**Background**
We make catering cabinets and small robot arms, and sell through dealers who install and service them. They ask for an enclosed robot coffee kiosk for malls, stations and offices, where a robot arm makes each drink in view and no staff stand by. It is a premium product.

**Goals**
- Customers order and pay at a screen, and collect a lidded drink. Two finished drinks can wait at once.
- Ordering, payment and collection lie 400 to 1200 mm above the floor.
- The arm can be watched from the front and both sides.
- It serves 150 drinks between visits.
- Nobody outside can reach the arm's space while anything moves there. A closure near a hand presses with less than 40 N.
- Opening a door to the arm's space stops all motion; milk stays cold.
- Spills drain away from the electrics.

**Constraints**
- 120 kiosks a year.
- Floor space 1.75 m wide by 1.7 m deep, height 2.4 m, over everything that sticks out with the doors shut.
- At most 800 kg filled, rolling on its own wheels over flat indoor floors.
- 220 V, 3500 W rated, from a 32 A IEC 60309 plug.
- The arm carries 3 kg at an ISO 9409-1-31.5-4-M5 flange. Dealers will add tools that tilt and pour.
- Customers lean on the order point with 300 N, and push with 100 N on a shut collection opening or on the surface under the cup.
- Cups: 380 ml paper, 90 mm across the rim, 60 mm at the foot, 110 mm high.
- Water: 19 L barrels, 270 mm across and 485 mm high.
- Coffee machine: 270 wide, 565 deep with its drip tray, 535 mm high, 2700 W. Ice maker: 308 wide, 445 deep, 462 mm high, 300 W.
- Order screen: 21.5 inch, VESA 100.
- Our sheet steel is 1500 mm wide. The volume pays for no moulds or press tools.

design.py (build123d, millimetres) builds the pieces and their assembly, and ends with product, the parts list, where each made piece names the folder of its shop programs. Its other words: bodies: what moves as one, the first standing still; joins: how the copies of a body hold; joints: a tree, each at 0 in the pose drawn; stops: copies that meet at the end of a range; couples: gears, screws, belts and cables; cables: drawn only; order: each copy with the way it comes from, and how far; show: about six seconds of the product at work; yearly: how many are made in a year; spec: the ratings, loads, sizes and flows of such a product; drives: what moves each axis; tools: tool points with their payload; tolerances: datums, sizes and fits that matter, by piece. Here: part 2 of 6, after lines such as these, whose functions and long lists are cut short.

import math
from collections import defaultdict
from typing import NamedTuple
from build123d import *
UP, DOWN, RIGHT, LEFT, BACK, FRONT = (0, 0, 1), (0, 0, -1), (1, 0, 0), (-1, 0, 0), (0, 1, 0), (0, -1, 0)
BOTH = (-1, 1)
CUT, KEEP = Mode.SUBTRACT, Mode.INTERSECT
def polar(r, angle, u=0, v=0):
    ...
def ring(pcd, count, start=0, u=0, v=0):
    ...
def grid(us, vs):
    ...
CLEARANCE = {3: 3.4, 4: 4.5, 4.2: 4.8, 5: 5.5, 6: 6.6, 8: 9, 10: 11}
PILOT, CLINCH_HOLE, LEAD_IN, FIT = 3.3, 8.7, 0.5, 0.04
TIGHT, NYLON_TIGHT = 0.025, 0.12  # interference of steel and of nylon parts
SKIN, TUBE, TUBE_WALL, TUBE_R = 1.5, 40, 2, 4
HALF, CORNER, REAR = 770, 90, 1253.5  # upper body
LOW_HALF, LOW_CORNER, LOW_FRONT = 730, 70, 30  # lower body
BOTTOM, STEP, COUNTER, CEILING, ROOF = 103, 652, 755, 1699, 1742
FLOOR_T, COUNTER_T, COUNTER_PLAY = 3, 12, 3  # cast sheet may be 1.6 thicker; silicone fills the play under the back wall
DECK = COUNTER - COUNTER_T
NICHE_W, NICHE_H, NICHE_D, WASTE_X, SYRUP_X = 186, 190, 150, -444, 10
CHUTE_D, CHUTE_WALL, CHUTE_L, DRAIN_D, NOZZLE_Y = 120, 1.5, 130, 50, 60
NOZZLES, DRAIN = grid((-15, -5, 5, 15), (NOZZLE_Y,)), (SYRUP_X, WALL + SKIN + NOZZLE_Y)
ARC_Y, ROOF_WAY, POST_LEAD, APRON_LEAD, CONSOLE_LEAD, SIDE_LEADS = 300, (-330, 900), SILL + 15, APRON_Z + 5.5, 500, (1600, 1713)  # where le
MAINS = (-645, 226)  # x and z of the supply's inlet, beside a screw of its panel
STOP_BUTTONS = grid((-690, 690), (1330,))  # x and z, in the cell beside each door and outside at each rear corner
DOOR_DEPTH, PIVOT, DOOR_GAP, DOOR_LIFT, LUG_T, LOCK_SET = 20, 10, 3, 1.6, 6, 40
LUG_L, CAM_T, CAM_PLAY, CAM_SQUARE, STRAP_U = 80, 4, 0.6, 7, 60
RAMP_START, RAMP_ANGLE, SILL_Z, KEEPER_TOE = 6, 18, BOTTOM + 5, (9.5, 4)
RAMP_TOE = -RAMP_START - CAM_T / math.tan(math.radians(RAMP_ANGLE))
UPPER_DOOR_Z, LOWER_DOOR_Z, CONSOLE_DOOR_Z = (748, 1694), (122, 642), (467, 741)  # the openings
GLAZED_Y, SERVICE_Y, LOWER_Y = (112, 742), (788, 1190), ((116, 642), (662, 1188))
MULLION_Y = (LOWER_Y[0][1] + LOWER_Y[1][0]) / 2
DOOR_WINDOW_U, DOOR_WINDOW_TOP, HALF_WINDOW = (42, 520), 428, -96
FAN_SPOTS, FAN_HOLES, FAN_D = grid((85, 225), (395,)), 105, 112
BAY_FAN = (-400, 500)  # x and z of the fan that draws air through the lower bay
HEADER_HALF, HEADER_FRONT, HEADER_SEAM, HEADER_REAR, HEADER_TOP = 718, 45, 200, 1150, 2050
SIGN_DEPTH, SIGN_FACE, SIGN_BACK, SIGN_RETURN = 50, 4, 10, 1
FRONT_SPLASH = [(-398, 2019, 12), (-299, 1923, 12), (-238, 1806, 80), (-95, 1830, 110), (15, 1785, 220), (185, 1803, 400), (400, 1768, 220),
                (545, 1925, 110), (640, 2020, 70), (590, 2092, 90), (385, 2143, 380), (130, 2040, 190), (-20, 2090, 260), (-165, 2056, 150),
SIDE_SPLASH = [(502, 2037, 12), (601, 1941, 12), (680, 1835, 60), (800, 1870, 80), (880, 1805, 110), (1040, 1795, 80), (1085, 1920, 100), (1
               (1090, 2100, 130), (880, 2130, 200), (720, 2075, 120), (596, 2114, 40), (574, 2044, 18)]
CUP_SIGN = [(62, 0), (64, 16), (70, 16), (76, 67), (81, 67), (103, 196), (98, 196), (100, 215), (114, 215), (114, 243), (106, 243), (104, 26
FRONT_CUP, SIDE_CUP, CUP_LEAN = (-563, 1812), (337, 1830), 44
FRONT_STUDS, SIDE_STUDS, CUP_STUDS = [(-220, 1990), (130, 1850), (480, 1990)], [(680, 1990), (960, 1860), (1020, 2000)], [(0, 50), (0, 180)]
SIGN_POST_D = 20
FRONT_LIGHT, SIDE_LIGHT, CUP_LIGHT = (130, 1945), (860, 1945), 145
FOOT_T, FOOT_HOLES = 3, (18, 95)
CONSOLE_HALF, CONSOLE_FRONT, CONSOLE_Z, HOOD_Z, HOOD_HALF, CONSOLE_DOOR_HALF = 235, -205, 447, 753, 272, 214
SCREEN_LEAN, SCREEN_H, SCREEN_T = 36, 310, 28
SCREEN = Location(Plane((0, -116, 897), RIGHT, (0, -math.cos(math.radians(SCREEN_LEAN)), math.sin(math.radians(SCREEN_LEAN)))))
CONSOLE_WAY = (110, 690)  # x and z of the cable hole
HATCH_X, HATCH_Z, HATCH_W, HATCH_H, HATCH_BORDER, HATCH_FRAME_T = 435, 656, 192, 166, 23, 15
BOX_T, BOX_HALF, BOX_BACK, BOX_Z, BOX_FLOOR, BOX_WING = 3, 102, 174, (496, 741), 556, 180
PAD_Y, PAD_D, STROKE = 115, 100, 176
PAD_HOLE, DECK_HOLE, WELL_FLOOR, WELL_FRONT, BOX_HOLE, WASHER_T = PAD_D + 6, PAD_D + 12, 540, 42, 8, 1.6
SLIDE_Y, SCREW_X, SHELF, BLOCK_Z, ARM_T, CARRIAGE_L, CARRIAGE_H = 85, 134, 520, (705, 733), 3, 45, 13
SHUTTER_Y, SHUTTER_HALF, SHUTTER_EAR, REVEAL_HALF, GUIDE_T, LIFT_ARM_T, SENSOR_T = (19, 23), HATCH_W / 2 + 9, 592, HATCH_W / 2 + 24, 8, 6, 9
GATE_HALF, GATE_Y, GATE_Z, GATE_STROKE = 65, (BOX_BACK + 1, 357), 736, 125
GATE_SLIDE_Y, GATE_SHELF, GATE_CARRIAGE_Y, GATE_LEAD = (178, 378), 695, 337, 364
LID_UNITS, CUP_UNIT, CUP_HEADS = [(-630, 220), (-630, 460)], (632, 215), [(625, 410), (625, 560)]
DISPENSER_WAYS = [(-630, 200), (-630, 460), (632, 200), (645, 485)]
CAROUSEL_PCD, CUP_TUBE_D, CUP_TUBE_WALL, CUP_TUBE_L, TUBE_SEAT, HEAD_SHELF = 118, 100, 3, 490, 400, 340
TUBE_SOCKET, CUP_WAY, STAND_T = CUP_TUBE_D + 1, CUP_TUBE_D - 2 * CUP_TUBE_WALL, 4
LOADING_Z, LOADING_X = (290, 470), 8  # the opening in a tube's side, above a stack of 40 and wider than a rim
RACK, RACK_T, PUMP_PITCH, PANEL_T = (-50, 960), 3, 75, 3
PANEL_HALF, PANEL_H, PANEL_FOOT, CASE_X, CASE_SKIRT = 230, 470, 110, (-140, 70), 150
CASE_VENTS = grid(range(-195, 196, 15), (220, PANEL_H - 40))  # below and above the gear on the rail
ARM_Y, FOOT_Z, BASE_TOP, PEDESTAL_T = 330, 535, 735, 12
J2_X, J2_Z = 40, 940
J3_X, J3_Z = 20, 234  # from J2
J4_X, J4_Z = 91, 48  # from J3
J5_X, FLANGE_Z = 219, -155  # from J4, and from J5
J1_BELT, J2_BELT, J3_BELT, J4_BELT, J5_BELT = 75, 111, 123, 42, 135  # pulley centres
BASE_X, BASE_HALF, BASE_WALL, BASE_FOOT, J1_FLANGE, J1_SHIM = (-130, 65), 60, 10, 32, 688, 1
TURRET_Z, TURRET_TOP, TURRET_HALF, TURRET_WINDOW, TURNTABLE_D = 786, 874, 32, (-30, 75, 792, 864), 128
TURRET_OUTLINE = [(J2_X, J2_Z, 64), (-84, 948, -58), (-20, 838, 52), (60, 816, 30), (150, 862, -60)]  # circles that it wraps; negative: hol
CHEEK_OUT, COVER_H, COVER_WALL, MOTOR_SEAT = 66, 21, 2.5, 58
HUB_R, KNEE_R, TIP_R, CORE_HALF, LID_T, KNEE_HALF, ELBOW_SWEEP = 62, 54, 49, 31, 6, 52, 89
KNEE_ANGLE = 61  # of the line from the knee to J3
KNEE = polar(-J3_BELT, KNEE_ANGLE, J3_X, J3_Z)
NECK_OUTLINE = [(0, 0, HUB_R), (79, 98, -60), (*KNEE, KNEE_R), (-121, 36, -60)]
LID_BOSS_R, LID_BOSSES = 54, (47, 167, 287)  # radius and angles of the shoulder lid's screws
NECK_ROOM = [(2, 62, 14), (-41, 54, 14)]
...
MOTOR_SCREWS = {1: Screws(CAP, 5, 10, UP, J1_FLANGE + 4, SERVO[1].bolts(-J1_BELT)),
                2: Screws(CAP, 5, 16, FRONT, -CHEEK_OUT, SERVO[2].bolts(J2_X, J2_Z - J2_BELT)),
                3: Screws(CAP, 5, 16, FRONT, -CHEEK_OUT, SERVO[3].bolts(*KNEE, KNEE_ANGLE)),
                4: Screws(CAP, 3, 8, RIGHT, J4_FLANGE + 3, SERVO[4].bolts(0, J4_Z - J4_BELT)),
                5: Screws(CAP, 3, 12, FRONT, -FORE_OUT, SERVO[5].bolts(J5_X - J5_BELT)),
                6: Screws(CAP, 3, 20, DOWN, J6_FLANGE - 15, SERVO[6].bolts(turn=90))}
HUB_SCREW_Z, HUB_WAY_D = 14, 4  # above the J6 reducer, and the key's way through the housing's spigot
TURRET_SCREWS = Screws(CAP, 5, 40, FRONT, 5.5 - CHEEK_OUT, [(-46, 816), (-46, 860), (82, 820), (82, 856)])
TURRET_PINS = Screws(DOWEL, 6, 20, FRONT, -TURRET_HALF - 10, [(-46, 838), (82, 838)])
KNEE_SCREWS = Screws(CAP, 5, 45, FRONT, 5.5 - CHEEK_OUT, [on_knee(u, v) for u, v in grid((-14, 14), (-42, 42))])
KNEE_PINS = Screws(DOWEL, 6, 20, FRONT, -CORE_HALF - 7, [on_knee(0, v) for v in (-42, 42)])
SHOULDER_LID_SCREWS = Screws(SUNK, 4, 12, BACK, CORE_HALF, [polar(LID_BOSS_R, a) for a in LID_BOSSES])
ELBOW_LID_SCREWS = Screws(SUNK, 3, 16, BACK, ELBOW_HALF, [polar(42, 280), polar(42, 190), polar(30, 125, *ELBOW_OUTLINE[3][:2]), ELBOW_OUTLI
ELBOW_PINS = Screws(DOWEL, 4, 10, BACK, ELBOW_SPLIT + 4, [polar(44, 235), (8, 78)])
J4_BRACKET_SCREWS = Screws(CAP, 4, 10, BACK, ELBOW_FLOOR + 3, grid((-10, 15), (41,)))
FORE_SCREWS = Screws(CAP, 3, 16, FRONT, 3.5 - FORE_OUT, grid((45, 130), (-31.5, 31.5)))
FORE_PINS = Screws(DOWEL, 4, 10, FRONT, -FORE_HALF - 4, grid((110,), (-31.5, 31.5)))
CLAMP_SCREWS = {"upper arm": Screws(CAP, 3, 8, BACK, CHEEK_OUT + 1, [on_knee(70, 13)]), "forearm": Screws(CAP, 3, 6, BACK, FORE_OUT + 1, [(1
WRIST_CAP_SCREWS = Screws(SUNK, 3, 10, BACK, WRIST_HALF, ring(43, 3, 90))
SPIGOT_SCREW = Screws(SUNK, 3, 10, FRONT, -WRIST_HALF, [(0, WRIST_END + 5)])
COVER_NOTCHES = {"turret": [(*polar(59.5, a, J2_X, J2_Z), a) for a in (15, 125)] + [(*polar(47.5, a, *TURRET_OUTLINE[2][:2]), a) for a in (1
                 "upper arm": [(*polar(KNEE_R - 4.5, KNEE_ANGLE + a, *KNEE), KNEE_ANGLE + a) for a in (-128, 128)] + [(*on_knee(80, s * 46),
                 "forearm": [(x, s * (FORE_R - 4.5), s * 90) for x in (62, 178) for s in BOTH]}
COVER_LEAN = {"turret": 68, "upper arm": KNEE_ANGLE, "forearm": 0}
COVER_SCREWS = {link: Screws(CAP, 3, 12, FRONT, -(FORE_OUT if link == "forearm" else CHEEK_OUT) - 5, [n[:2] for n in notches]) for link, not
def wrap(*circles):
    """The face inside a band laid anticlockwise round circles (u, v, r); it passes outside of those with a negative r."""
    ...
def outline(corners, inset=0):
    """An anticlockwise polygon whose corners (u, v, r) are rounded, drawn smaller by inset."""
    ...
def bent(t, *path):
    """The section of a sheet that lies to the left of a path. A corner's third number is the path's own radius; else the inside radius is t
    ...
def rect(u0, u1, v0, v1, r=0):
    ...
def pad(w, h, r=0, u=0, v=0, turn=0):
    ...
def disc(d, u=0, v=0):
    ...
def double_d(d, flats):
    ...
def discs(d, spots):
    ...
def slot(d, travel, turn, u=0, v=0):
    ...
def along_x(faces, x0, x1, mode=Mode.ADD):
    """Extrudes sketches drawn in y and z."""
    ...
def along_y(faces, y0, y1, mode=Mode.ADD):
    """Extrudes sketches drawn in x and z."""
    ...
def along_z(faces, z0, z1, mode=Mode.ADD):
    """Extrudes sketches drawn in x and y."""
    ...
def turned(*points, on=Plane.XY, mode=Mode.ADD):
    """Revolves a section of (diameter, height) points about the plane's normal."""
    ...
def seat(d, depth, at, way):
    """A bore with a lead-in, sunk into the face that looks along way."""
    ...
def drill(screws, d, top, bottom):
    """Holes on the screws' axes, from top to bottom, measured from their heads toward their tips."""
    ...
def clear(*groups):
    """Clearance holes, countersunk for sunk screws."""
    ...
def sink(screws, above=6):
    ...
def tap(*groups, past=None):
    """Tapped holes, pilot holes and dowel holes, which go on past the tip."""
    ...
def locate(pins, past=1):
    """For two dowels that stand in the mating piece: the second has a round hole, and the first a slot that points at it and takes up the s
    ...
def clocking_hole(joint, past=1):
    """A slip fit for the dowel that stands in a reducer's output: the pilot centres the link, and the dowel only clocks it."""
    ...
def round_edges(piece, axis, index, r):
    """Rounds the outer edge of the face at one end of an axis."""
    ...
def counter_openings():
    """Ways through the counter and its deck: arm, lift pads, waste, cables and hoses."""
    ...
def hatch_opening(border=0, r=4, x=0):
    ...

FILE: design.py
def niche(nozzles):
    half, back = NICHE_W / 2 + SKIN, NICHE_D + SKIN
    with BuildPart() as box:
        along_z(bent(SKIN, (half, 0), (half, back), (-half, back), (-half, 0)), COUNTER_PLAY, NICHE_H - SKIN)
        along_x(bent(SKIN, (back, 100), (back, NICHE_H + SKIN), (0, NICHE_H + SKIN)), 2 * SKIN - half, half - 2 * SKIN)
        if nozzles:
            along_z(pad(44, 16, 4, 0, NOZZLE_Y), NICHE_H, NICHE_H + SKIN, CUT)
            clear(NOZZLE_SCREWS)
    return box.part


def make_waste_niche():
    return niche(False)


def make_syrup_niche():
    return niche(True)


def make_nozzle_block():
    """The four syrup nozzles screw through it."""
    with BuildPart() as block:
        along_z(pad(76, 24, 6, 0, NOZZLE_Y), NICHE_H - 16, NICHE_H)
        along_z(discs(5, NOZZLES), 0, NICHE_H, CUT)
        tap(NOZZLE_SCREWS)
    return block.part


def rear_panel(half, z0, z1, screws, vents):
    with BuildPart() as panel:
        along_y(rect(-half, half, z0, z1, 2), REAR, REAR + SKIN)
        along_y([slot(8, 90, 90, x + 20 * k, z) for x, z in vents for k in range(-5, 6)], REAR, REAR + SKIN, CUT)
        if z0 < MAINS[1]:
            along_y([disc(52, *MAINS), disc(FAN_D, *BAY_FAN), *discs(CLEARANCE[4.2], FAN_SCREWS.moved(*BAY_FAN).spots)], REAR, REAR + SKIN, CUT)
            tap(INLET_SCREWS)
        else:
            along_y(discs(22.5, STOP_BUTTONS), REAR, REAR + SKIN, CUT)
        clear(screws)
    return panel.part


def make_upper_rear_panel():
    return rear_panel(HALF, STEP + 0.5, ROOF, UPPER_REAR_SCREWS, grid((250, 540), (900, 1550)))


def make_lower_rear_panel():
    return rear_panel(LOW_HALF, BOTTOM, STEP - 0.5, LOWER_REAR_SCREWS, grid((-60, 400), (340, 500)) + [(170, 220)])


def make_counter():
    with BuildPart() as counter:
        along_z(rect(3 - LOW_HALF, LOW_HALF - 3, SKIN + TUBE + 2, REAR - TUBE - 8, 10), DECK, COUNTER)
        counter_openings()
    return counter.part


def make_collar_half():
    with BuildPart() as collar:
        along_z(outline([(0.1, -135), (165, -135, 12), (165, 135, 12), (0.1, 135)]), COUNTER, COUNTER + 8)
        along_z(disc(TURNTABLE_D + 3), 0, ROOF, CUT)
    return collar.part


# ======================================================================== Doors


def door_size(across, upright):
    """Width and height of the door for an opening."""
    return across[1] - across[0] - 2 * DOOR_GAP, upright[1] - upright[0] - 2 * (DOOR_LIFT + 1)


def door(across, upright, openings=(), round_lock=False, screws=()):
    """A tray that swings on two shoulder screws through its top and bottom flanges."""
    w, h = door_size(across, upright)
    x0, x1, inner = -PIVOT, w - PIVOT, DOOR_DEPTH - PIVOT
    with BuildPart() as tray:
        along_z(bent(SKIN, (x0, inner), (x0, -PIVOT), (x1, -PIVOT), (x1, inner)), 2 * SKIN - h / 2, h / 2 - 2 * SKIN)
        along_x(bent(SKIN, (inner, h / 2), (-PIVOT, h / 2), (-PIVOT, -h / 2), (inner, -h / 2)), x0 + 2 * SKIN, x1 - 2 * SKIN)
        along_z(disc(6.5), -h, h, CUT)
        along_y([Pos(X=x1 - LOCK_SET) * (double_d(22.3, 20.3) if round_lock else pad(24.4, 76.4, 3)), *openings], -PIVOT, 0, CUT)
        clear(*screws, *[LOCK_SCREWS.moved(x1 - LOCK_SET)] * (not round_lock))
    return tray.part


def make_left_glazed_door():
    return door(GLAZED_Y, UPPER_DOOR_Z, [rect(*DOOR_WINDOW_U, -DOOR_WINDOW_TOP, DOOR_WINDOW_TOP, 4)])


def make_right_glazed_door():
    return door(GLAZED_Y, UPPER_DOOR_Z, [rect(*DOOR_WINDOW_U, HALF_WINDOW, DOOR_WINDOW_TOP, 4)])


def make_left_service_door():
    return door(SERVICE_Y, UPPER_DOOR_Z, discs(FAN_D, FAN_SPOTS), screws=[FAN_SCREWS.moved(*spot) for spot in FAN_SPOTS])


def make_right_service_door():
    return door(SERVICE_Y, UPPER_DOOR_Z)


def make_lower_door():
    return door(LOWER_Y[0], LOWER_DOOR_Z)


def make_console_door():
    return door((-CONSOLE_DOOR_HALF, CONSOLE_DOOR_HALF), CONSOLE_DOOR_Z, round_lock=True)


def make_hinge_lug():
    with BuildPart() as lug:
        along_z(outline([(-12, SKIN - PIVOT), (LUG_L - 12, SKIN - PIVOT), (LUG_L - 12, 9, 6), (-12, 9, 6)]), -LUG_T / 2, LUG_T / 2)
        along_z(disc(5), -LUG_T, LUG_T, CUT)
    return lug.part


def make_keeper():
    """The door shuts on its hook, and the lock's cam turns behind it. At a lower door its toe stands in the mullion's notch. Origin at the opening's edge."""
    skin, (toe, high) = SKIN - PIVOT, KEEPER_TOE
    inner, back, stem = DOOR_DEPTH - PIVOT, LOCK_END - CAM_PLAY, MULLION_Y - LOWER_Y[0][1] - LUG_T / 2
    with BuildPart() as keeper:
        along_z(outline([(0, skin), (toe, skin), (toe, skin + high), (stem, skin + high), (stem, back, 3), (-12, back, 1), (-12, inner, 1), (0, inner, 1.5)]), -LUG_T / 2, LUG_T / 2)
    return keeper.part


def make_lock_cam():
    """The ramp on its leading edge draws in a door that stands 3 ajar."""
    with BuildPart() as cam:
        along_z(wrap((0, 0, 10), (LOCK_SET - 6, -9, 6), (LOCK_SET - 4.5, 0, 7)), 0, CAM_T)
        along_z(pad(CAM_SQUARE + 0.3, CAM_SQUARE + 0.3, 0.5), 0, CAM_T, CUT)
        along_x(outline([(RAMP_TOE, 0), (-RAMP_START, CAM_T), (RAMP_TOE, CAM_T)]), -LOCK_SET, 2 * LOCK_SET, CUT)
    return cam.part


# ======================================================================== Header and signs


def cup_studs(origin):
    return [polar(v, 90 - CUP_LEAN, *origin) for u, v in CUP_STUDS]


def make_header_front():
    with BuildPart() as band:
        along_z(bent(SKIN, (-HEADER_HALF, HEADER_SEAM), (-HEADER_HALF, HEADER_FRONT, CORNER), (HEADER_HALF, HEADER_FRONT, CORNER), (HEADER_HALF, HEADER_SEAM)), ROOF, HEADER_TOP)
        along_y(discs(CLEARANCE[4.2], FRONT_STUDS + cup_studs(FRONT_CUP)) + discs(20, [FRONT_LIGHT, polar(CUP_LIGHT, 90 - CUP_LEAN, *FRONT_CUP)]), 0, HEADER_FRONT + SKIN, CUT)
    return band.part


def make_header_side():
    with BuildPart() as band:
        along_x(outline([(HEADER_SEAM, ROOF), (HEADER_REAR, ROOF), (HEADER_REAR, HEADER_TOP, CORNER), (HEADER_SEAM, HEADER_TOP)]), 0, SKIN)
        along_x(discs(CLEARANCE[4.2], SIDE_STUDS + cup_studs(SIDE_CUP)) + discs(20, [SIDE_LIGHT, polar(CUP_LIGHT, 90 - CUP_LEAN, *SIDE_CUP)]), 0, SKIN, CUT)
    return band.part


def make_header_foot():
    with BuildPart() as foot:
        along_x(bent(FOOT_T, (0, 90), (0, 0), (FOOT_HOLES[1] + 15, 0)), -40, 40)
        along_z(discs(CLEARANCE[4.2], grid((0,), FOOT_HOLES)), 0, FOOT_T, CUT)
    return foot.part


def sheet_of(face, t, holes=()):
    with BuildPart() as sheet:
        along_z(face, 0, t)
        if holes:
            along_z(holes, 0, t, CUT)
    return sheet.part


def splash_return(corners):
    """The rolled strip that forms a light box's wall; its seam hides against the cup."""
    (u0, v0, _), (u1, v1, _) = corners[:2]
    ends = [(u0 + (u1 - u0) * f, v0 + (v1 - v0) * f) for f in (0.51, 0.49)]
    return sheet_of(bent(SIGN_RETURN, ends[0], *corners[1:], corners[0], ends[1]), SIGN_DEPTH)


def make_front_sign_back():
    return sheet_of(outline(FRONT_SPLASH, SIGN_RETURN + 0.2), SIGN_BACK, discs(4, FRONT_STUDS) + [disc(10, *FRONT_LIGHT)])


def make_front_sign_wall():
    return splash_return(FRONT_SPLASH)


def make_front_sign_face():
    return sheet_of(outline(FRONT_SPLASH), SIGN_FACE)


def make_side_sign_back():
    return sheet_of(outline(SIDE_SPLASH, SIGN_RETURN + 0.2), SIGN_BACK, discs(4, SIDE_STUDS) + [disc(10, *SIDE_LIGHT)])


def make_side_sign_wall():
    return splash_return(SIDE_SPLASH)


def make_side_sign_face():
    return sheet_of(outline(SIDE_SPLASH), SIGN_FACE)


def cup_outline(rows=CUP_SIGN, inset=0):
    return outline(rows + [(-u, v) for u, v in rows[::-1]], inset)


def make_cup_sign_box():
    with BuildPart() as box:
        along_z(cup_outline(), 0, SIGN_DEPTH)
        along_z(cup_outline(inset=2.4), 2.4, SIGN_DEPTH, CUT)
        along_z(discs(12, CUP_STUDS), 0, 14)
        along_z(discs(PILOT, CUP_STUDS) + [disc(10, 0, CUP_LIGHT)], 0, 14, CUT)
    return box.part


def make_cup_sign_face():
    return sheet_of(cup_outline(), SIGN_FACE)


def make_cup_sign_sleeve():
    return sheet_of(cup_outline(CUP_SIGN[4:6]), SIGN_FACE)


def make_cup_sign_rim():
    return sheet_of(cup_outline(CUP_SIGN[8:10]), SIGN_FACE)


def make_sign_post():
    """Solvent-welded between a sign's acrylic back and its face, which grow alike when they warm."""
    return sheet_of(disc(SIGN_POST_D), SIGN_DEPTH - SIGN_BACK)


def bean(length, width):
    crack = bent(width / 14, (-0.4 * length, -0.08 * width), (-0.15 * length, 0.05 * width, 15), (0.15 * length, -0.12 * width, 15), (0.4 * length, 0))
    return sheet_of(slot(width, length - width, 0), 3, [crack])


def make_large_bean():
    return bean(80, 64)


def make_small_bean():
    return bean(58, 46)


# ======================================================================== Console


def make_console_box():
    with BuildPart() as box:
        along_z(bent(SKIN, (-CONSOLE_HALF, -SKIN), (-CONSOLE_HALF, CONSOLE_FRONT), (CONSOLE_HALF, CONSOLE_FRONT), (CONSOLE_HALF, -SKIN)), CONSOLE_Z, HOOD_Z)
        along_y([rect(-CONSOLE_DOOR_HALF, CONSOLE_DOOR_HALF, *CONSOLE_DOOR_Z, 1), *discs(5, grid((10 - CONSOLE_HALF, CONSOLE_HALF - 10), (CONSOLE_LEAD,)))], CONSOLE_FRONT, CONSOLE_FRONT + SKIN, CUT)
    return box.part


def make_console_floor():
    half, front = CONSOLE_HALF - SKIN, CONSOLE_FRONT + SKIN
    with BuildPart() as floor:
        along_z(outline([(-half, front, SKIN), (half, front, SKIN), (half, -SKIN), (-half, -SKIN)]), CONSOLE_Z, CONSOLE_Z + SKIN)
        clear(COMPUTER_SCREWS, READER_SCREWS)
    return floor.part


def on_screen(v, w):
    """y and z of a point v up the screen and w in front of it."""
    return tuple((SCREEN * Pos(0, v, w)).position)[1:]


HOOD_TOP = on_screen(SCREEN_H / 2, -SCREEN_T)[1] - 1


def make_console_back():
    half = [(CONSOLE_HALF, CONSOLE_Z), (CONSOLE_HALF, HOOD_Z), (HOOD_HALF - SKIN, HOOD_Z), (HOOD_HALF - SKIN, HOOD_TOP)]
    with BuildPart() as back:
        along_y(outline(half + [(-x, z) for x, z in half[::-1]]), -SKIN, 0)
        along_y(discs(CLINCH_HOLE, CONSOLE_SCREWS.spots) + [rect(-150, 150, 560, 720, 10)], -SKIN, 0, CUT)
        for x, v in SCREEN_SCREWS.spots:  # ways for the key to the screen's screws
            y, z = on_screen(v, 0)
            along_y(slot(14, 8, 90, x, z + y * math.tan(math.radians(SCREEN_LEAN))), -SKIN, 0, CUT)
    return back.part


def make_hood_floor():
    y, z = on_screen(-SCREEN_H / 2, 0)
    with BuildPart() as floor:
        along_x(bent(SKIN, (y + 1, z - 3), (y + 1, HOOD_Z), (-SKIN, HOOD_Z)), SKIN - HOOD_HALF, HOOD_HALF - SKIN)
        along_z(rect(-180, 180, -150, 10, 10), 0, HOOD_TOP, CUT)
    return floor.part


def make_hood_cheek():
    low, high = on_screen(-SCREEN_H / 2, 0), on_screen(SCREEN_H / 2, 0)
    with BuildPart() as cheek:
        along_x(outline([(0, HOOD_Z), (0, HOOD_TOP), (*high, 2), (*low, 2), (low[0], HOOD_Z, 2)]), 0, SKIN)
    return cheek.part


def make_screen_tray():
    with BuildPart() as tray:
        along_x(bent(SKIN, (-SCREEN_H / 2, 0), (-SCREEN_H / 2, -SCREEN_T), (SCREEN_H / 2, -SCREEN_T), (SCREEN_H / 2, 0)), SKIN - HOOD_HALF, HOOD_HALF - SKIN)
        along_z(disc(40, CONSOLE_WAY[0], -60), -SCREEN_T, 0, CUT)
        clear(SCREEN_SCREWS)
    return tray.part


# ======================================================================== Pickup hatches


def make_hatch_frame():
    with BuildPart() as frame:
        along_y(hatch_opening(HATCH_BORDER, 12), -HATCH_FRAME_T, 0)
        along_y(hatch_opening(), -HATCH_FRAME_T, 0, CUT)
    return frame.part


def make_hatch_reveal():
    low, high = HATCH_Z - HATCH_H / 2, HATCH_Z + HATCH_H / 2
    with BuildPart() as reveal:
        along_y(rect(-REVEAL_HALF, REVEAL_HALF, low - 16, high + 2, 2), SKIN, SKIN + HATCH_FRAME_T)
        along_y(rect(-HATCH_W / 2, HATCH_W / 2, low, COUNTER, 4), 0, LOW_FRONT, CUT)
    return reveal.part


def make_shutter():
    half, ear, low, top = SHUTTER_HALF, -SCREW_X - 14, HATCH_Z - HATCH_H / 2 - 8, BOX_Z[1] - 0.5
    with BuildPart() as shutter:
        along_y(outline([(-half, low, 3), (half, low, 3), (half, top, 3), (ear, top, 3), (ear, SHUTTER_EAR, 3), (-half, SHUTTER_EAR - 12, 10)]), *SHUTTER_Y)
        along_y(discs(CLEARANCE[3], SHUTTER_SCREWS.spots), *SHUTTER_Y, CUT)
    return shutter.part


def make_shutter_guide():
    """With the reveal in front and the box's wall behind, it forms the track of the shutter's free edge."""
    face = SKIN + HATCH_FRAME_T
    with BuildPart() as guide:
        along_y(rect(SHUTTER_HALF + 0.6, REVEAL_HALF, HATCH_Z - HATCH_H / 2 - 16, BOX_Z[1], 2), face, face + GUIDE_T)
    return guide.part


def opposite(screws):
    """The same screws on the shutter's side of the box."""
    return screws._replace(way=LEFT, seat=-screws.seat, spots=[(2 * SLIDE_Y - y, z) for y, z in screws.spots])


def make_lift_box():
    front, inner = LOW_FRONT + SKIN + BOX_T, BOX_HALF - BOX_T
    with BuildPart() as box:
        along_z(bent(BOX_T, (BOX_WING, front), (BOX_HALF, front), (BOX_HALF, BOX_BACK), (-BOX_HALF, BOX_BACK), (-BOX_HALF, front), (-BOX_WING, front)), *BOX_Z)
        along_y([rect(s * (inner - 1), s * (BOX_WING + 1), BOX_FLOOR - 4, COUNTER) for s in BOTH], 0, front + 2 * BOX_T, CUT)
        along_z([rect(s * inner, s * BOX_HALF, SHUTTER_Y[1] + 1, front + 2 * BOX_T) for s in BOTH], BOX_FLOOR, BOX_Z[1])  # the walls run on, to back the shutter's edges
        along_x(rect(PAD_Y - 11, PAD_Y + 11, BOX_FLOOR, COUNTER, 1), 0, BOX_HALF, CUT)  # slot for the lift arm
        along_y(disc(8, 0, CUP_SENSOR_SCREW.spots[0][1] - 12), PAD_Y, BOX_BACK, CUT)
        along_y(rect(-GATE_HALF - 2, GATE_HALF + 2, GATE_Z - 1, COUNTER, 1), PAD_Y, BOX_BACK, CUT)  # slot for the gate
        drill(BOX_SCREWS, BOX_HOLE, 0, BOX_SCREWS.length)  # wide, so that the box is set to the deck and the counter's hole
        tap(RAIL_SCREWS, opposite(RAIL_SCREWS), SENSOR_SCREW, opposite(SENSOR_SCREW), CUP_SENSOR_SCREW, SHUTTER_SWITCH_SCREWS, GATE_SWITCH_SCREWS)
    return box.part


def make_lift_floor():
    """A sump with a drain, which holds a whole cup below the lift arm's slot; its lip reaches the shutter."""
    inner, back, sill = BOX_HALF - BOX_T, BOX_BACK - BOX_T, HATCH_Z - HATCH_H / 2 - 1
    with BuildPart() as floor:
        along_x(bent(SKIN, (back, WELL_FLOOR), (WELL_FRONT, WELL_FLOOR), (WELL_FRONT, sill), (SHUTTER_Y[1] + SKIN, sill)), -inner, inner)
        along_z(outline([(-inner, 0), (inner, 0), (inner, back, BOX_T), (-inner, back, BOX_T)]), 0, COUNTER, KEEP)
        along_z(disc(DRAIN_D, 0, PAD_Y), 0, COUNTER, CUT)
    return floor.part


def make_gate():
    """Slides under the deck's hole while the pad is down, and shuts the work cell off from the hatch."""
    with BuildPart() as gate:
        along_z(rect(-GATE_HALF, GATE_HALF, *GATE_Y, 6), GATE_Z, GATE_Z + ARM_T)
        clear(GATE_SCREWS)
    return gate.part


def make_gate_shelf():
    low, half = GATE_SHELF - ARM_T, 29
    with BuildPart() as shelf:
        along_y(bent(ARM_T, (-half, low + 24), (-half, low), (half, low), (half, low + 24)), BOX_BACK, GATE_SLIDE_Y[1])
        along_z(disc(12, 0, GATE_LEAD), low, GATE_SHELF, CUT)
        clear(GATE_SLIDE_SCREWS)
    return shelf.part


def make_motor_shelf():
    with BuildPart() as shelf:
        along_z(outline([(BOX_HALF, SLIDE_Y - 25), (SCREW_X + 24, SLIDE_Y - 25, 4), (SCREW_X + 24, SLIDE_Y + 25, 4), (BOX_HALF, SLIDE_Y + 25)]), SHELF - ARM_T, SHELF)
        along_z([disc(22.4, SCREW_X, SLIDE_Y), *discs(3.6, STEPPER_SCREWS.spots)], 0, SHELF, CUT)
    return shelf.part


def make_nut_block():
    with BuildPart() as block:
        along_z(rect(BOX_HALF + CARRIAGE_H, BLOCK_SCREWS.seat, SLIDE_Y - 15, SLIDE_Y + 15, 1), *BLOCK_Z)
        along_z(disc(10.4, SCREW_X, SLIDE_Y), *BLOCK_Z, CUT)
        clear(BLOCK_SCREWS, NUT_SCREWS)
    return block.part


def make_lift_arm():
    near, far = BOX_HALF + CARRIAGE_H + 1, SCREW_X + 15
    with BuildPart() as arm:
        along_z(outline([(near, SLIDE_Y - 15, 3), (far, SLIDE_Y - 15, 3), (far, PAD_Y + 9, 10), (-25, PAD_Y + 9, 4), (-25, PAD_Y - 9, 4), (near, PAD_Y - 9, 6)]), BLOCK_Z[1], BLOCK_Z[1] + LIFT_ARM_T)
        along_z(slot(11, 14, 0, SCREW_X, SLIDE_Y), NUT_SCREWS.seat, COUNTER, CUT)
        along_z(disc(9, SCREW_X, SLIDE_Y), 0, COUNTER, CUT)
        clear(NUT_SCREWS)
        tap(PAD_SCREWS)
    return arm.part


def make_shutter_arm():
    top = BLOCK_Z[1] + ARM_T
    with BuildPart() as arm:
        along_x(bent(ARM_T, (SLIDE_Y + 15, top), (SHUTTER_Y[1], top), (SHUTTER_Y[1], SHUTTER_EAR)), -SCREW_X - 15, -SCREW_X + 15)
        along_z([disc(9, -SCREW_X, SLIDE_Y), *discs(CLEARANCE[3], [(-x, y) for x, y in NUT_SCREWS.spots])], 0, COUNTER, CUT)
        tap(SHUTTER_SCREWS)
    return arm.part


def make_cup_pad():
    low = BLOCK_Z[1] + LIFT_ARM_T
    with BuildPart() as plate:
        turned((0, low), (PAD_D - 2, low), (PAD_D, low + 1), (PAD_D, COUNTER - 1), (PAD_D - 2, COUNTER), (0, COUNTER))
        clear(PAD_SCREWS.moved(v=-PAD_Y))
    return plate.part


# ======================================================================== Tubes, stands and panels


def make_cup_tube():
    """It is filled where it stands, ten cups at a time, through the opening in its side."""
    with BuildPart() as tube:
        along_z(disc(CUP_TUBE_D), 0, CUP_TUBE_L)
        along_z(disc(CUP_WAY), 0, CUP_TUBE_L, CUT)
        along_y(rect(LOADING_X, CUP_TUBE_D, *LOADING_Z), -CUP_TUBE_D, CUP_TUBE_D, CUT)
    return tube.part


def make_waste_chute():
    return sheet_of(disc(CHUTE_D), CHUTE_L, [disc(CHUTE_D - 2 * CHUTE_WALL)])


def make_tube_crown():
    """Ties the three tubes of a carousel together, with their openings outward."""
    spots = ring(CAROUSEL_PCD, 3)
    return sheet_of(wrap(*[(*spot, CUP_TUBE_D / 2 + 1) for spot in spots]), 5, discs(CUP_WAY, spots))


def make_tube_cap():
    return sheet_of(disc(CUP_TUBE_D + 4), 5, [disc(20)])


def make_head_stand():
    """Carries the two single cup dispensers."""
    x, (y0, y1), top = CUP_HEADS[0][0], (y for x, y in CUP_HEADS), COUNTER + HEAD_SHELF
    with BuildPart() as stand:
        along_y(bent(STAND_T, (x - 20, COUNTER), (x + 85, COUNTER), (x + 85, top), (x - 70, top)), y0 - 68, y1 + 68)
        along_z(discs(96, CUP_HEADS), top - STAND_T, top, CUT)
        clear(STAND_SCREWS, *(HEAD_SCREWS.moved(*spot, COUNTER) for spot in CUP_HEADS))
        along_z(disc(28, *DISPENSER_WAYS[3]), 0, COUNTER + STAND_T, CUT)
    return stand.part


def make_syrup_rack():
    with BuildPart() as rack:
        along_x(bent(RACK_T, (0, 370), (0, 0), (45, 0)), -160, 160)
        along_z(discs(CLEARANCE[RACK_SCREWS.d], RACK_FEET), 0, RACK_T, CUT)
        clear(SYRUP_SCREWS)
    return rack.part


def make_electrical_panel():
    with BuildPart() as panel:
        along_y(bent(PANEL_T, (0, PANEL_H), (0, 0), (PANEL_FOOT, 0)), -PANEL_HALF, PANEL_HALF)
        along_z(discs(CLEARANCE[FLOOR_SCREWS.d], PANEL_FEET), 0, PANEL_T, CUT)
        along_x([*discs(4.2, BOARD_SCREWS.spots), slot(36, 130, 0, BOARD_AT[0], SLOT_Z), slot(36, 30, 0, MAINS_SLOT, SLOT_Z), slot(36, 380, 0, 0, TOP_SLOT)], 0, PANEL_T, CUT)
        tap(DIN_SCREWS)
    return panel.part


def make_electrical_case():
    """Closes round the panel. The leads run down behind the panel and leave under the skirt, so that water drips off them outside."""
    (x0, x1), half = CASE_X, PANEL_HALF + SKIN
    with BuildPart() as case:
        along_z(bent(SKIN, (x0, 20 - half), (x0, -half), (x1, -half), (x1, half), (x0, half), (x0, half - 20)), 0, PANEL_H)
        along_x([pad(CASE_EAR, CASE_EAR, 3, *spot) for spot in CASE_LID_SCREWS.spots], x0, x0 + SKIN)
        along_y(rect(x1 - 15, PANEL_FOOT, -10, CASE_SKIRT, 4), -half, half, CUT)
        along_y(disc(22.5, *MAIN_SWITCH), -half, 0, CUT)
        tap(CASE_LID_SCREWS)
    return case.part


def make_case_roof():
    return sheet_of(rect(CASE_X[0] - 12, CASE_X[1] + 6, -PANEL_HALF - 7, PANEL_HALF + 7, 4), SKIN)


def make_case_lid():
    """It faces the door, away from the water; air comes in by the lower slots and leaves under the roof's edge."""
    with BuildPart() as lid:
        along_x(rect(-PANEL_HALF - SKIN, PANEL_HALF + SKIN, 1, PANEL_H - 1, 3), CASE_X[0] - SKIN, CASE_X[0])
        along_x([slot(5, 50, 90, *spot) for spot in CASE_VENTS], CASE_X[0] - SKIN, CASE_X[0], CUT)
        clear(CASE_LID_SCREWS)
    return lid.part


def make_io_board():
    return sheet_of(pad(*BOARD_SIZE), 1.6, discs(3.2, BOARD_HOLES))

# ======================================================================== Arm: base and turret


def make_arm_base():
    x0, x1 = BASE_X
    with BuildPart() as base:
        along_y(outline([(x0 - BASE_FOOT, FOOT_Z), (x1 + BASE_FOOT, FOOT_Z), (x1 + BASE_FOOT, FOOT_SCREWS.seat), (x1, FOOT_SCREWS.seat, 10), (x1, BASE_TOP, 8),
                         (x0, BASE_TOP, 8), (x0, FOOT_SCREWS.seat, 10), (x0 - BASE_FOOT, FOOT_SCREWS.seat)]), -BASE_HALF, BASE_HALF)
        along_y(rect(x0 + BASE_WALL, x1 - BASE_WALL, FOOT_Z + 12, BASE_TOP - 15, 12), -BASE_HALF, BASE_HALF, CUT)
        seat(REDUCER[1].spigot, 16, (0, 0, BASE_TOP), UP)
        along_x(disc(24, 0, SOCKET_Z + 8), x0, x0 + 2 * BASE_WALL, CUT)
        along_z(discs(8, MOTOR_SCREWS[1].spots), J1_FLANGE, BASE_TOP, CUT)  # ways for the key, to tension the belt
        clear(FOOT_SCREWS, J1_BRACKET_SCREWS, TRUNK_SCREW)
        tap(ZERO_HOLES[1])
        tap(BASE_COVER_SCREWS, BASE_COVER_SCREWS.mirrored(), CASE_SCREWS[1], SOCKET_SCREWS, past=4)
        locate(FOOT_PINS, past=4)
    return base.part


def make_base_cover():
    with BuildPart() as cover:
        along_y(rect(*BASE_X, FOOT_Z + 6, BASE_TOP - 6, 4), -SKIN, 0)
        along_y(discs(CLEARANCE[4], BASE_COVER_SCREWS.spots), -SKIN, 0, CUT)
    return cover.part


def motor_slots(joint, u, v, turn):
    """The motor slides 3 along its belt, to tension it."""
    servo = SERVO[joint]
    return [slot(servo.pilot + 0.5, 3, turn, u, v)] + [slot(CLEARANCE[servo.bolt], 3, turn, *spot) for spot in MOTOR_SCREWS[joint].spots]


def make_j1_motor_bracket():
    x, top = BASE_X[0] + BASE_WALL + J1_SHIM, MOTOR_SCREWS[1].seat
    with BuildPart() as bracket:
        along_y(bent(4, (-J1_BELT + 36, top), (x, top), (x, J1_FLANGE - 48)), -50, 50)
        along_z([Pos(X=J1_SHIM) * face for face in motor_slots(1, -J1_BELT, 0, 0)], J1_FLANGE, top, CUT)  # the shim gives the rest of the travel
        tap(J1_BRACKET_SCREWS)
    return bracket.part


def make_j1_shim():
    """In service a thinner one lets the bracket's screws, which are reached from outside, draw the belt tighter."""
    x = BASE_X[0] + BASE_WALL
    with BuildPart() as shim:
        along_x(rect(-50, 50, J1_FLANGE - 48, J1_FLANGE - 8, 3), x, x + J1_SHIM)
        clear(J1_BRACKET_SCREWS)
    return shim.part


def zero_dot(at, way):
    d, deep = ZERO_DOT
    turned((0, 1), (d, 1), (d, -deep), (0, -deep), on=Plane(at, z_dir=way), mode=CUT)


def make_turntable():
    """Skirts the J1 reducer; it centres on the output, and the turret on its spigot."""
    low, skirt, pilot = COUNTER - 2, REDUCER[1].flange[0] + 7, REDUCER[1].output[0] + FIT
    bore = J1_SLEEVE[1] - NYLON_TIGHT
    with BuildPart() as table:
        turned((bore, J1_OUTPUT), (pilot, J1_OUTPUT), (pilot, J1_OUTPUT - 1.5), (pilot + 1, J1_OUTPUT - 2), (skirt, J1_OUTPUT - 2), (skirt, low), (TURNTABLE_D - 1, low), (TURNTABLE_D, low + 0.5),
               (TURNTABLE_D, TURRET_Z - 5), (TURNTABLE_D - 10, TURRET_Z), (25 - FIT, TURRET_Z), (25 - FIT, TURRET_Z + 3.5), (24 - FIT, TURRET_Z + 4), (bore + 1, TURRET_Z + 4), (bore, TURRET_Z + 3.5))
        clear(OUTPUT_SCREWS[1])
        tap(ZERO_HOLES[1])
        clocking_hole(1)
    return table.part


def make_turret_core():
    with BuildPart() as core:
        along_y(wrap(*TURRET_OUTLINE), -TURRET_HALF, TURRET_HALF)
        along_y(rect(-100, 120, TURRET_TOP, J2_Z + 100), -TURRET_HALF, TURRET_HALF, CUT)
        along_y(rect(*TURRET_WINDOW, 8), -TURRET_HALF, TURRET_HALF, CUT)
        along_z(disc(25), TURRET_Z - 1, TURRET_WINDOW[2], CUT)
        clear(OUTPUT_SCREWS[1])
        along_z(discs(8, OUTPUT_SCREWS[1].spots), TURRET_WINDOW[3] - 1, TURRET_TOP, CUT)  # ways for the key
        tap(TURRET_SCREWS, TURRET_SCREWS.mirrored(), TURRET_PINS, TURRET_PINS.mirrored())
        clocking_hole(1, past=3)
    return core.part


def reducer_seat(joint, u, v, outer, inner):
    """In a near cheek: a recess for the reducer's flange, and the bore that centres its body."""
    unit = REDUCER[joint]
    shoulder = REDUCER_BACK[joint] + unit.flange[1]
    along_y(disc(unit.flange[0] + 1, u, v), -outer, shoulder, CUT)
    seat(unit.body, -inner - shoulder, (u, shoulder, v), FRONT)
    tap(CASE_SCREWS[joint])


def bearing_seat(d, u, v, inner, outer):
    """In a far cheek: the H7 seat of a 7 wide bearing. Its outer ring floats, since the reducer locates the joint."""
    seat(d + 0.01, 7 + BEARING_FLOAT, (u, inner, v), FRONT)
    along_y(disc(d - 3, u, v), inner, outer, CUT)


def make_turret_near_cheek():
    motor = (J2_X, J2_Z - J2_BELT)
    with BuildPart() as cheek:
        along_y(wrap(*TURRET_OUTLINE), -CHEEK_OUT, -TURRET_HALF)
        along_y(rect(*TURRET_WINDOW, 8), -MOTOR_SEAT, 0, CUT)
        along_y(motor_slots(2, *motor, 90), -CHEEK_OUT, 0, CUT)
        reducer_seat(2, J2_X, J2_Z, CHEEK_OUT, TURRET_HALF)
        sink(TURRET_SCREWS)
        tap(COVER_SCREWS["turret"])
        locate(TURRET_PINS)
    return cheek.part


def make_turret_far_cheek():
    with BuildPart() as cheek:
        along_y(wrap(*TURRET_OUTLINE), TURRET_HALF, CHEEK_OUT)
        along_y(rect(*TURRET_WINDOW[:2], TURRET_WINDOW[2] + 4, TURRET_WINDOW[3], 8), 0, CHEEK_OUT, CUT)
        along_y(wrap((J2_X, J2_Z, 48), (2, TURRET_WINDOW[3] - 8, 12), (58, TURRET_WINDOW[3] - 8, 12)), TURRET_HALF + 12, CHEEK_OUT, CUT)  # room for the cables' loop
        bearing_seat(37, J2_X, J2_Z, TURRET_HALF, CHEEK_OUT)
        sink(TURRET_SCREWS.mirrored())
        tap(COVER_SCREWS["turret"].mirrored(), ZERO_HOLES[2].moved(J2_X, J2_Z))
        locate(TURRET_PINS.mirrored())
    return cheek.part


def cover(link, circles, base, high, crease, far):
    """A round-edged shell with a crease across its face and screws in notches of its rim."""
    notches, screws = COVER_NOTCHES[link], COVER_SCREWS[link]
    with BuildPart() as room:
        along_y(wrap(*[(u, v, r - COVER_WALL) for u, v, r in circles]), 3 - base - high, -base)
        round_edges(room, Axis.Y, 0, high / 2 - 3)
        along_y([slot(12, 12, a, *polar(6, a, u, v)) for u, v, a in notches], -base - high, -base, CUT)
    with BuildPart() as shell:
        along_y(wrap(*circles), -base - high, -base)
        round_edges(shell, Axis.Y, 0, high / 2)
        add(room.part, mode=CUT)
        along_y(disc(*crease), -base - high, 1 - base - high, CUT)
        along_y([slot(7, 12, a, *polar(6, a, u, v)) for u, v, a in notches], -base - high, screws.seat, CUT)
        clear(screws)
        if far:
            mirror(about=Plane.XZ, mode=Mode.REPLACE)
        add(shell.part, rotation=(0, COVER_LEAN[link], 0), mode=Mode.REPLACE)  # its length lies along x
    return shell.part


def make_turret_near_cover(far=False):
    return cover("turret", TURRET_OUTLINE, CHEEK_OUT, COVER_H, (400, 205, 800), far)


def make_turret_far_cover():
    return make_turret_near_cover(far=True)


# ======================================================================== Arm: upper arm

UPPER_OUTLINE = [(*KNEE, KNEE_R), (J3_X, J3_Z, TIP_R)]


def knee_window(duct):
    """Room for the J3 motor; on the far side with a duct for the cables below it."""
    box = [(-32, -31.5, 8), (32, -31.5, 8), (32, 31.5, 8), (-32, 31.5, 8)] + [(-32, 15, 2), (-48, 15, 8), (-48, -15, 8), (-32, -15, 2)] * duct
    return Pos(*KNEE) * Rot(Z=KNEE_ANGLE) * outline(box)


def hub_seat(joint, face):
    """A hub's recess, which centres it on the reducer's output."""
    seat(REDUCER[joint].output[0], OUTPUT_FACE[joint] - face, (0, face, 0), FRONT)


def trunnion(d, bore, face):
    """A hollow journal for a 7 wide bearing, with a shoulder for its inner ring."""
    turned((0, 0), (d + 3.5, 0), (d + 3.5, 1), (d + 0.01, 1), (d + 0.01, 8), (d + 0.01 - 2 * LEAD_IN, 8 + LEAD_IN), (0, 8 + LEAD_IN), on=Plane((0, face, 0), z_dir=BACK))
    along_y(disc(bore), 0, face + 9, CUT)


def shoulder_room():
    """Leaves a wall of at least 6 round the hub and the neck, with a boss for each of the lid's screws."""
    circles = []
    for a in LID_BOSSES:
        lobes = [(*polar(HUB_R - 30, a + b), 24) for b in (34, 60, 86)]
        circles += [(*polar(LID_BOSS_R, a), -7), *(lobes if a != LID_BOSSES[0] else NECK_ROOM)]
    return wrap(*circles)


def make_upper_arm_core():
    top = CORE_HALF - LID_T
    with BuildPart() as core:
        along_y(wrap(*NECK_OUTLINE), -CORE_HALF, top)
        along_y([disc(2 * ELBOW_SWEEP, J3_X, J3_Z), knee_window(True)], -CORE_HALF, top, CUT)
        along_y(shoulder_room(), OUTPUT_SCREWS[2].seat, top, CUT)
        along_y(wrap((0, 0, 11), (*on_knee(-37, 0), 11)), -3, top, CUT)  # cable way through the neck
        hub_seat(2, -CORE_HALF)
        clear(OUTPUT_SCREWS[2])
        clocking_hole(2, past=5)
        tap(KNEE_SCREWS, KNEE_SCREWS.mirrored(), KNEE_PINS, KNEE_PINS.mirrored(), SHOULDER_LID_SCREWS)
    return core.part


def make_shoulder_lid():
    with BuildPart() as lid:
        along_y(wrap(*NECK_OUTLINE), CORE_HALF - LID_T, CORE_HALF)
        along_y([disc(2 * ELBOW_SWEEP, J3_X, J3_Z), knee_window(True)], 0, CORE_HALF, CUT)
        trunnion(25, 19, CORE_HALF)
        clear(SHOULDER_LID_SCREWS, KNEE_SCREWS.mirrored())
        tap(ZERO_HOLES[2])
        locate(KNEE_PINS.mirrored())
    return lid.part


def upper_cheek(side):
    """A side plate with its half of the knee's barrel, hollowed for the elbow's sweep."""
    along_y(disc(2 * KNEE_R, *KNEE), side * CORE_HALF, side * KNEE_HALF)
    along_y(disc(2 * ELBOW_SWEEP, J3_X, J3_Z), side * CORE_HALF, side * KNEE_HALF, CUT)
    along_y(wrap(*UPPER_OUTLINE), side * KNEE_HALF, side * CHEEK_OUT)


def make_upper_arm_near_cheek():
    with BuildPart() as cheek:
        upper_cheek(-1)
        along_y(knee_window(False), -MOTOR_SEAT, 0, CUT)
        along_y(motor_slots(3, *KNEE, KNEE_ANGLE), -CHEEK_OUT, 0, CUT)
        reducer_seat(3, J3_X, J3_Z, CHEEK_OUT, KNEE_HALF)
        sink(KNEE_SCREWS)
        tap(COVER_SCREWS["upper arm"])
        locate(KNEE_PINS)
    return cheek.part


def make_upper_arm_far_cheek():
    with BuildPart() as cheek:
        upper_cheek(1)
        along_y(knee_window(True), 0, CHEEK_OUT, CUT)
        bearing_seat(37, J3_X, J3_Z, KNEE_HALF, CHEEK_OUT)
        sink(KNEE_SCREWS.mirrored())
        tap(COVER_SCREWS["upper arm"].mirrored(), CLAMP_SCREWS["upper arm"], ZERO_HOLES[3].moved(J3_X, J3_Z))
        locate(KNEE_PINS.mirrored())
    return cheek.part


def make_upper_arm_near_cover(far=False):
    return cover("upper arm", UPPER_OUTLINE, CHEEK_OUT, COVER_H, (440, 135, 0), far)


def make_upper_arm_far_cover():
    return make_upper_arm_near_cover(far=True)


# ======================================================================== Arm: elbow and forearm


def make_elbow_housing():
    recess = OUTPUT_FACE[3] - 2
    with BuildPart() as elbow:
        along_y(wrap(*ELBOW_OUTLINE), -ELBOW_HALF, ELBOW_SPLIT)
        round_edges(elbow, Axis.Y, 0, ELBOW_EDGE)
        along_y(wrap(*ELBOW_ROOM), ELBOW_FLOOR, ELBOW_SPLIT, CUT)
        along_y(disc(REDUCER[3].body + 3), -ELBOW_HALF, recess, CUT)
        hub_seat(3, recess)
        seat(REDUCER[4].spigot, 18, (ELBOW_FRONT, 0, J4_Z), RIGHT)
        sink(OUTPUT_SCREWS[3])
        clocking_hole(3, past=4)
        tap(ELBOW_LID_SCREWS, ELBOW_PINS, CASE_SCREWS[4], J4_BRACKET_SCREWS)
    return elbow.part


def make_elbow_lid():
    with BuildPart() as lid:
        along_y(wrap(*ELBOW_OUTLINE), ELBOW_SPLIT, ELBOW_HALF)
        round_edges(lid, Axis.Y, -1, ELBOW_EDGE)
        trunnion(25, 19, ELBOW_HALF)
        clear(ELBOW_LID_SCREWS)
        tap(ZERO_HOLES[3])
        locate(ELBOW_PINS)
    return lid.part


def make_j4_motor_bracket():
    z, face, foot = J4_Z - J4_BELT, MOTOR_SCREWS[4].seat, J4_BRACKET_SCREWS.seat
    with BuildPart() as bracket:
        along_z(bent(3, (-20, ELBOW_FLOOR), (face, ELBOW_FLOOR), (face, 23)), z - 22, 50)
        along_x(rect(-15.5, 30, z + 24, 60, 3), 0, face, CUT)
        along_x([disc(SERVO[4].pilot + 0.4, 0, z), *discs(CLEARANCE[3], MOTOR_SCREWS[4].spots)], J4_FLANGE, face, CUT)
        along_y([slot(CLEARANCE[4], 3, 90, *spot) for spot in J4_BRACKET_SCREWS.spots], ELBOW_FLOOR, foot, CUT)
    return bracket.part


ROLL_AXIS = Plane((0, 0, 0), BACK, RIGHT)


def make_elbow_nose():
    """Sleeves the J4 reducer, and shares its screws. Origin on J4."""
    unit, end = REDUCER[4], J4_X - 3
    step = ELBOW_FRONT + unit.flange[1]
    with BuildPart() as nose:
        turned((unit.flange[0] + 0.4, ELBOW_FRONT + 0.2), (NOSE_D, ELBOW_FRONT + 0.2), (NOSE_D, end - 1), (NOSE_D - 2, end), (unit.body + 0.2, end),
               (unit.body + 0.2, step + LEAD_IN), (unit.body + 1.2, step), (unit.flange[0] + 0.4, step), on=ROLL_AXIS)
        sink(CASE_SCREWS[4].moved(v=-J4_Z))
        zero_dot((end - 4, 0, NOSE_D / 2), UP)
    return nose.part


def make_roll_flange():
    pilot, face, bore = REDUCER[4].output[0] + FIT, FORE_X[0], J4_SLEEVE[1] - NYLON_TIGHT
    with BuildPart() as flange:
        turned((bore, 0), (pilot, 0), (pilot, -1.5), (pilot + 1, -2), (NOSE_D - 2, -2), (NOSE_D, -1), (NOSE_D, face - 1), (NOSE_D - 2, face),
               (18 - FIT, face), (18 - FIT, face + 3.5), (17 - FIT, face + 4), (bore + 1, face + 4), (bore, face + 3.5), on=ROLL_AXIS)
        clear(OUTPUT_SCREWS[4])
        clocking_hole(4)
        zero_dot((2.5, 0, NOSE_D / 2), UP)
    return flange.part


def make_forearm_core():
    x0, x1 = FORE_X
    with BuildPart() as core:
        along_y(outline([(x0, -FORE_H, 16), (x1, -FORE_H, 5), (x1, FORE_H, 5), (x0, FORE_H, 16)]), -FORE_HALF, FORE_HALF)
        along_y(rect(*FORE_WINDOW, 12), -FORE_HALF, FORE_HALF, CUT)
        along_x(disc(18), x0, FORE_WINDOW[0], CUT)
        clear(OUTPUT_SCREWS[4])
        along_x(discs(5.5, OUTPUT_SCREWS[4].spots), FORE_WINDOW[1] - 1, x1, CUT)  # ways for the key
        tap(FORE_SCREWS, FORE_SCREWS.mirrored(), FORE_PINS, FORE_PINS.mirrored())
        clocking_hole(4, past=3)
    return core.part


def make_forearm_near_cheek():
    with BuildPart() as cheek:
        along_y(wrap(*FORE_OUTLINE), -FORE_OUT, -FORE_HALF)
        along_y(pad(46, 43, 5.5, J5_X - J5_BELT), -FORE_SEAT, 0, CUT)
        along_y(motor_slots(5, J5_X - J5_BELT, 0, 0), -FORE_OUT, 0, CUT)
        reducer_seat(5, J5_X, 0, FORE_OUT, FORE_HALF)
        sink(FORE_SCREWS)
        tap(COVER_SCREWS["forearm"])
        locate(FORE_PINS)
    return cheek.part


def make_forearm_far_cheek():
    with BuildPart() as cheek:
        along_y(wrap(*FORE_OUTLINE), FORE_HALF, FORE_OUT)
        along_y(rect(30, 140, -22, 22, 12), 0, FORE_OUT, CUT)
        bearing_seat(32, J5_X, 0, FORE_HALF, FORE_OUT)
        sink(FORE_SCREWS.mirrored())
        tap(COVER_SCREWS["forearm"].mirrored(), CLAMP_SCREWS["forearm"], ZERO_HOLES[5].moved(J5_X))
        locate(FORE_PINS.mirrored())
    return cheek.part


def make_forearm_near_cover(far=False):
    return cover("forearm", FORE_OUTLINE, FORE_OUT, FORE_COVER_H, (420, 245, 150), far)


def make_forearm_far_cover():
    return make_forearm_near_cover(far=True)


# ======================================================================== Arm: wrist and tool


def make_wrist_housing():
    recess = OUTPUT_FACE[5] - 2
    with BuildPart() as wrist:
        along_y(wrap((0, 0, WRIST_R), (-WRIST_R, WRIST_END, 0), (WRIST_R, WRIST_END, 0)), -WRIST_HALF, WRIST_HALF)
        fillet([e for e in wrist.edges() if abs(e.center().Y) > WRIST_HALF - 0.01 and e.center().Z > WRIST_END + 1], ELBOW_EDGE)
        along_y(disc(REDUCER[5].body + 2), -WRIST_HALF, recess, CUT)
        hub_seat(5, recess)
        along_y(disc(36), OUTPUT_SCREWS[5].seat, WRIST_HALF, CUT)
        seat(WRIST_CAP_D, 5, (0, WRIST_HALF, 0), BACK)
        seat(WRIST_BORE, 75, (0, 0, WRIST_END), DOWN)
        along_z(disc(14, 0, 4), WRIST_END, 0, CUT)  # way for the J6 cable
        clear(OUTPUT_SCREWS[5], SPIGOT_SCREW, SPIGOT_SCREW.mirrored())
        tap(WRIST_CAP_SCREWS, ZERO_HOLES[5])
        clocking_hole(5, past=3)
    return wrist.part


def make_wrist_cap():
    d = WRIST_CAP_D - FIT
    with BuildPart() as cap:
        turned((0, -5), (d - 1, -5), (d, -4.5), (d, 0), (0, 0), on=Plane((0, WRIST_HALF, 0), z_dir=BACK))
        trunnion(20, 14, WRIST_HALF)
        clear(WRIST_CAP_SCREWS)
    return cap.part


def make_j6_housing():
    """Carries the J6 motor on one side and its reducer on the other, and plugs into the wrist."""
    spigot, pilot, bore, end = WRIST_BORE - FIT, SERVO[6].pilot + FIT, REDUCER[6].flange[0] + FIT, J6_OUTPUT - 2
    with BuildPart() as housing:
        turned((pilot, J6_FLANGE - LEAD_IN), (pilot + 1, J6_FLANGE), (spigot - 1, J6_FLANGE), (spigot, J6_FLANGE - LEAD_IN), (spigot, WRIST_END), (J6_D, WRIST_END),
               (J6_D, end + LEAD_IN), (J6_D - 1, end), (bore + 1, end), (bore, end + LEAD_IN), (bore, J6_SEAT), (pilot, J6_SEAT))
        sink(MOTOR_SCREWS[6])
        along_x(disc(HUB_WAY_D, 0, J6_SEAT + HUB_SCREW_Z), -J6_D, 0, CUT)  # way to the hub's set screw, which the wrist covers
        tap(CASE_SCREWS[6], SPIGOT_SCREW, SPIGOT_SCREW.mirrored())
        zero_dot((-J6_D / 2, 0, end + 4), LEFT)
    return housing.part
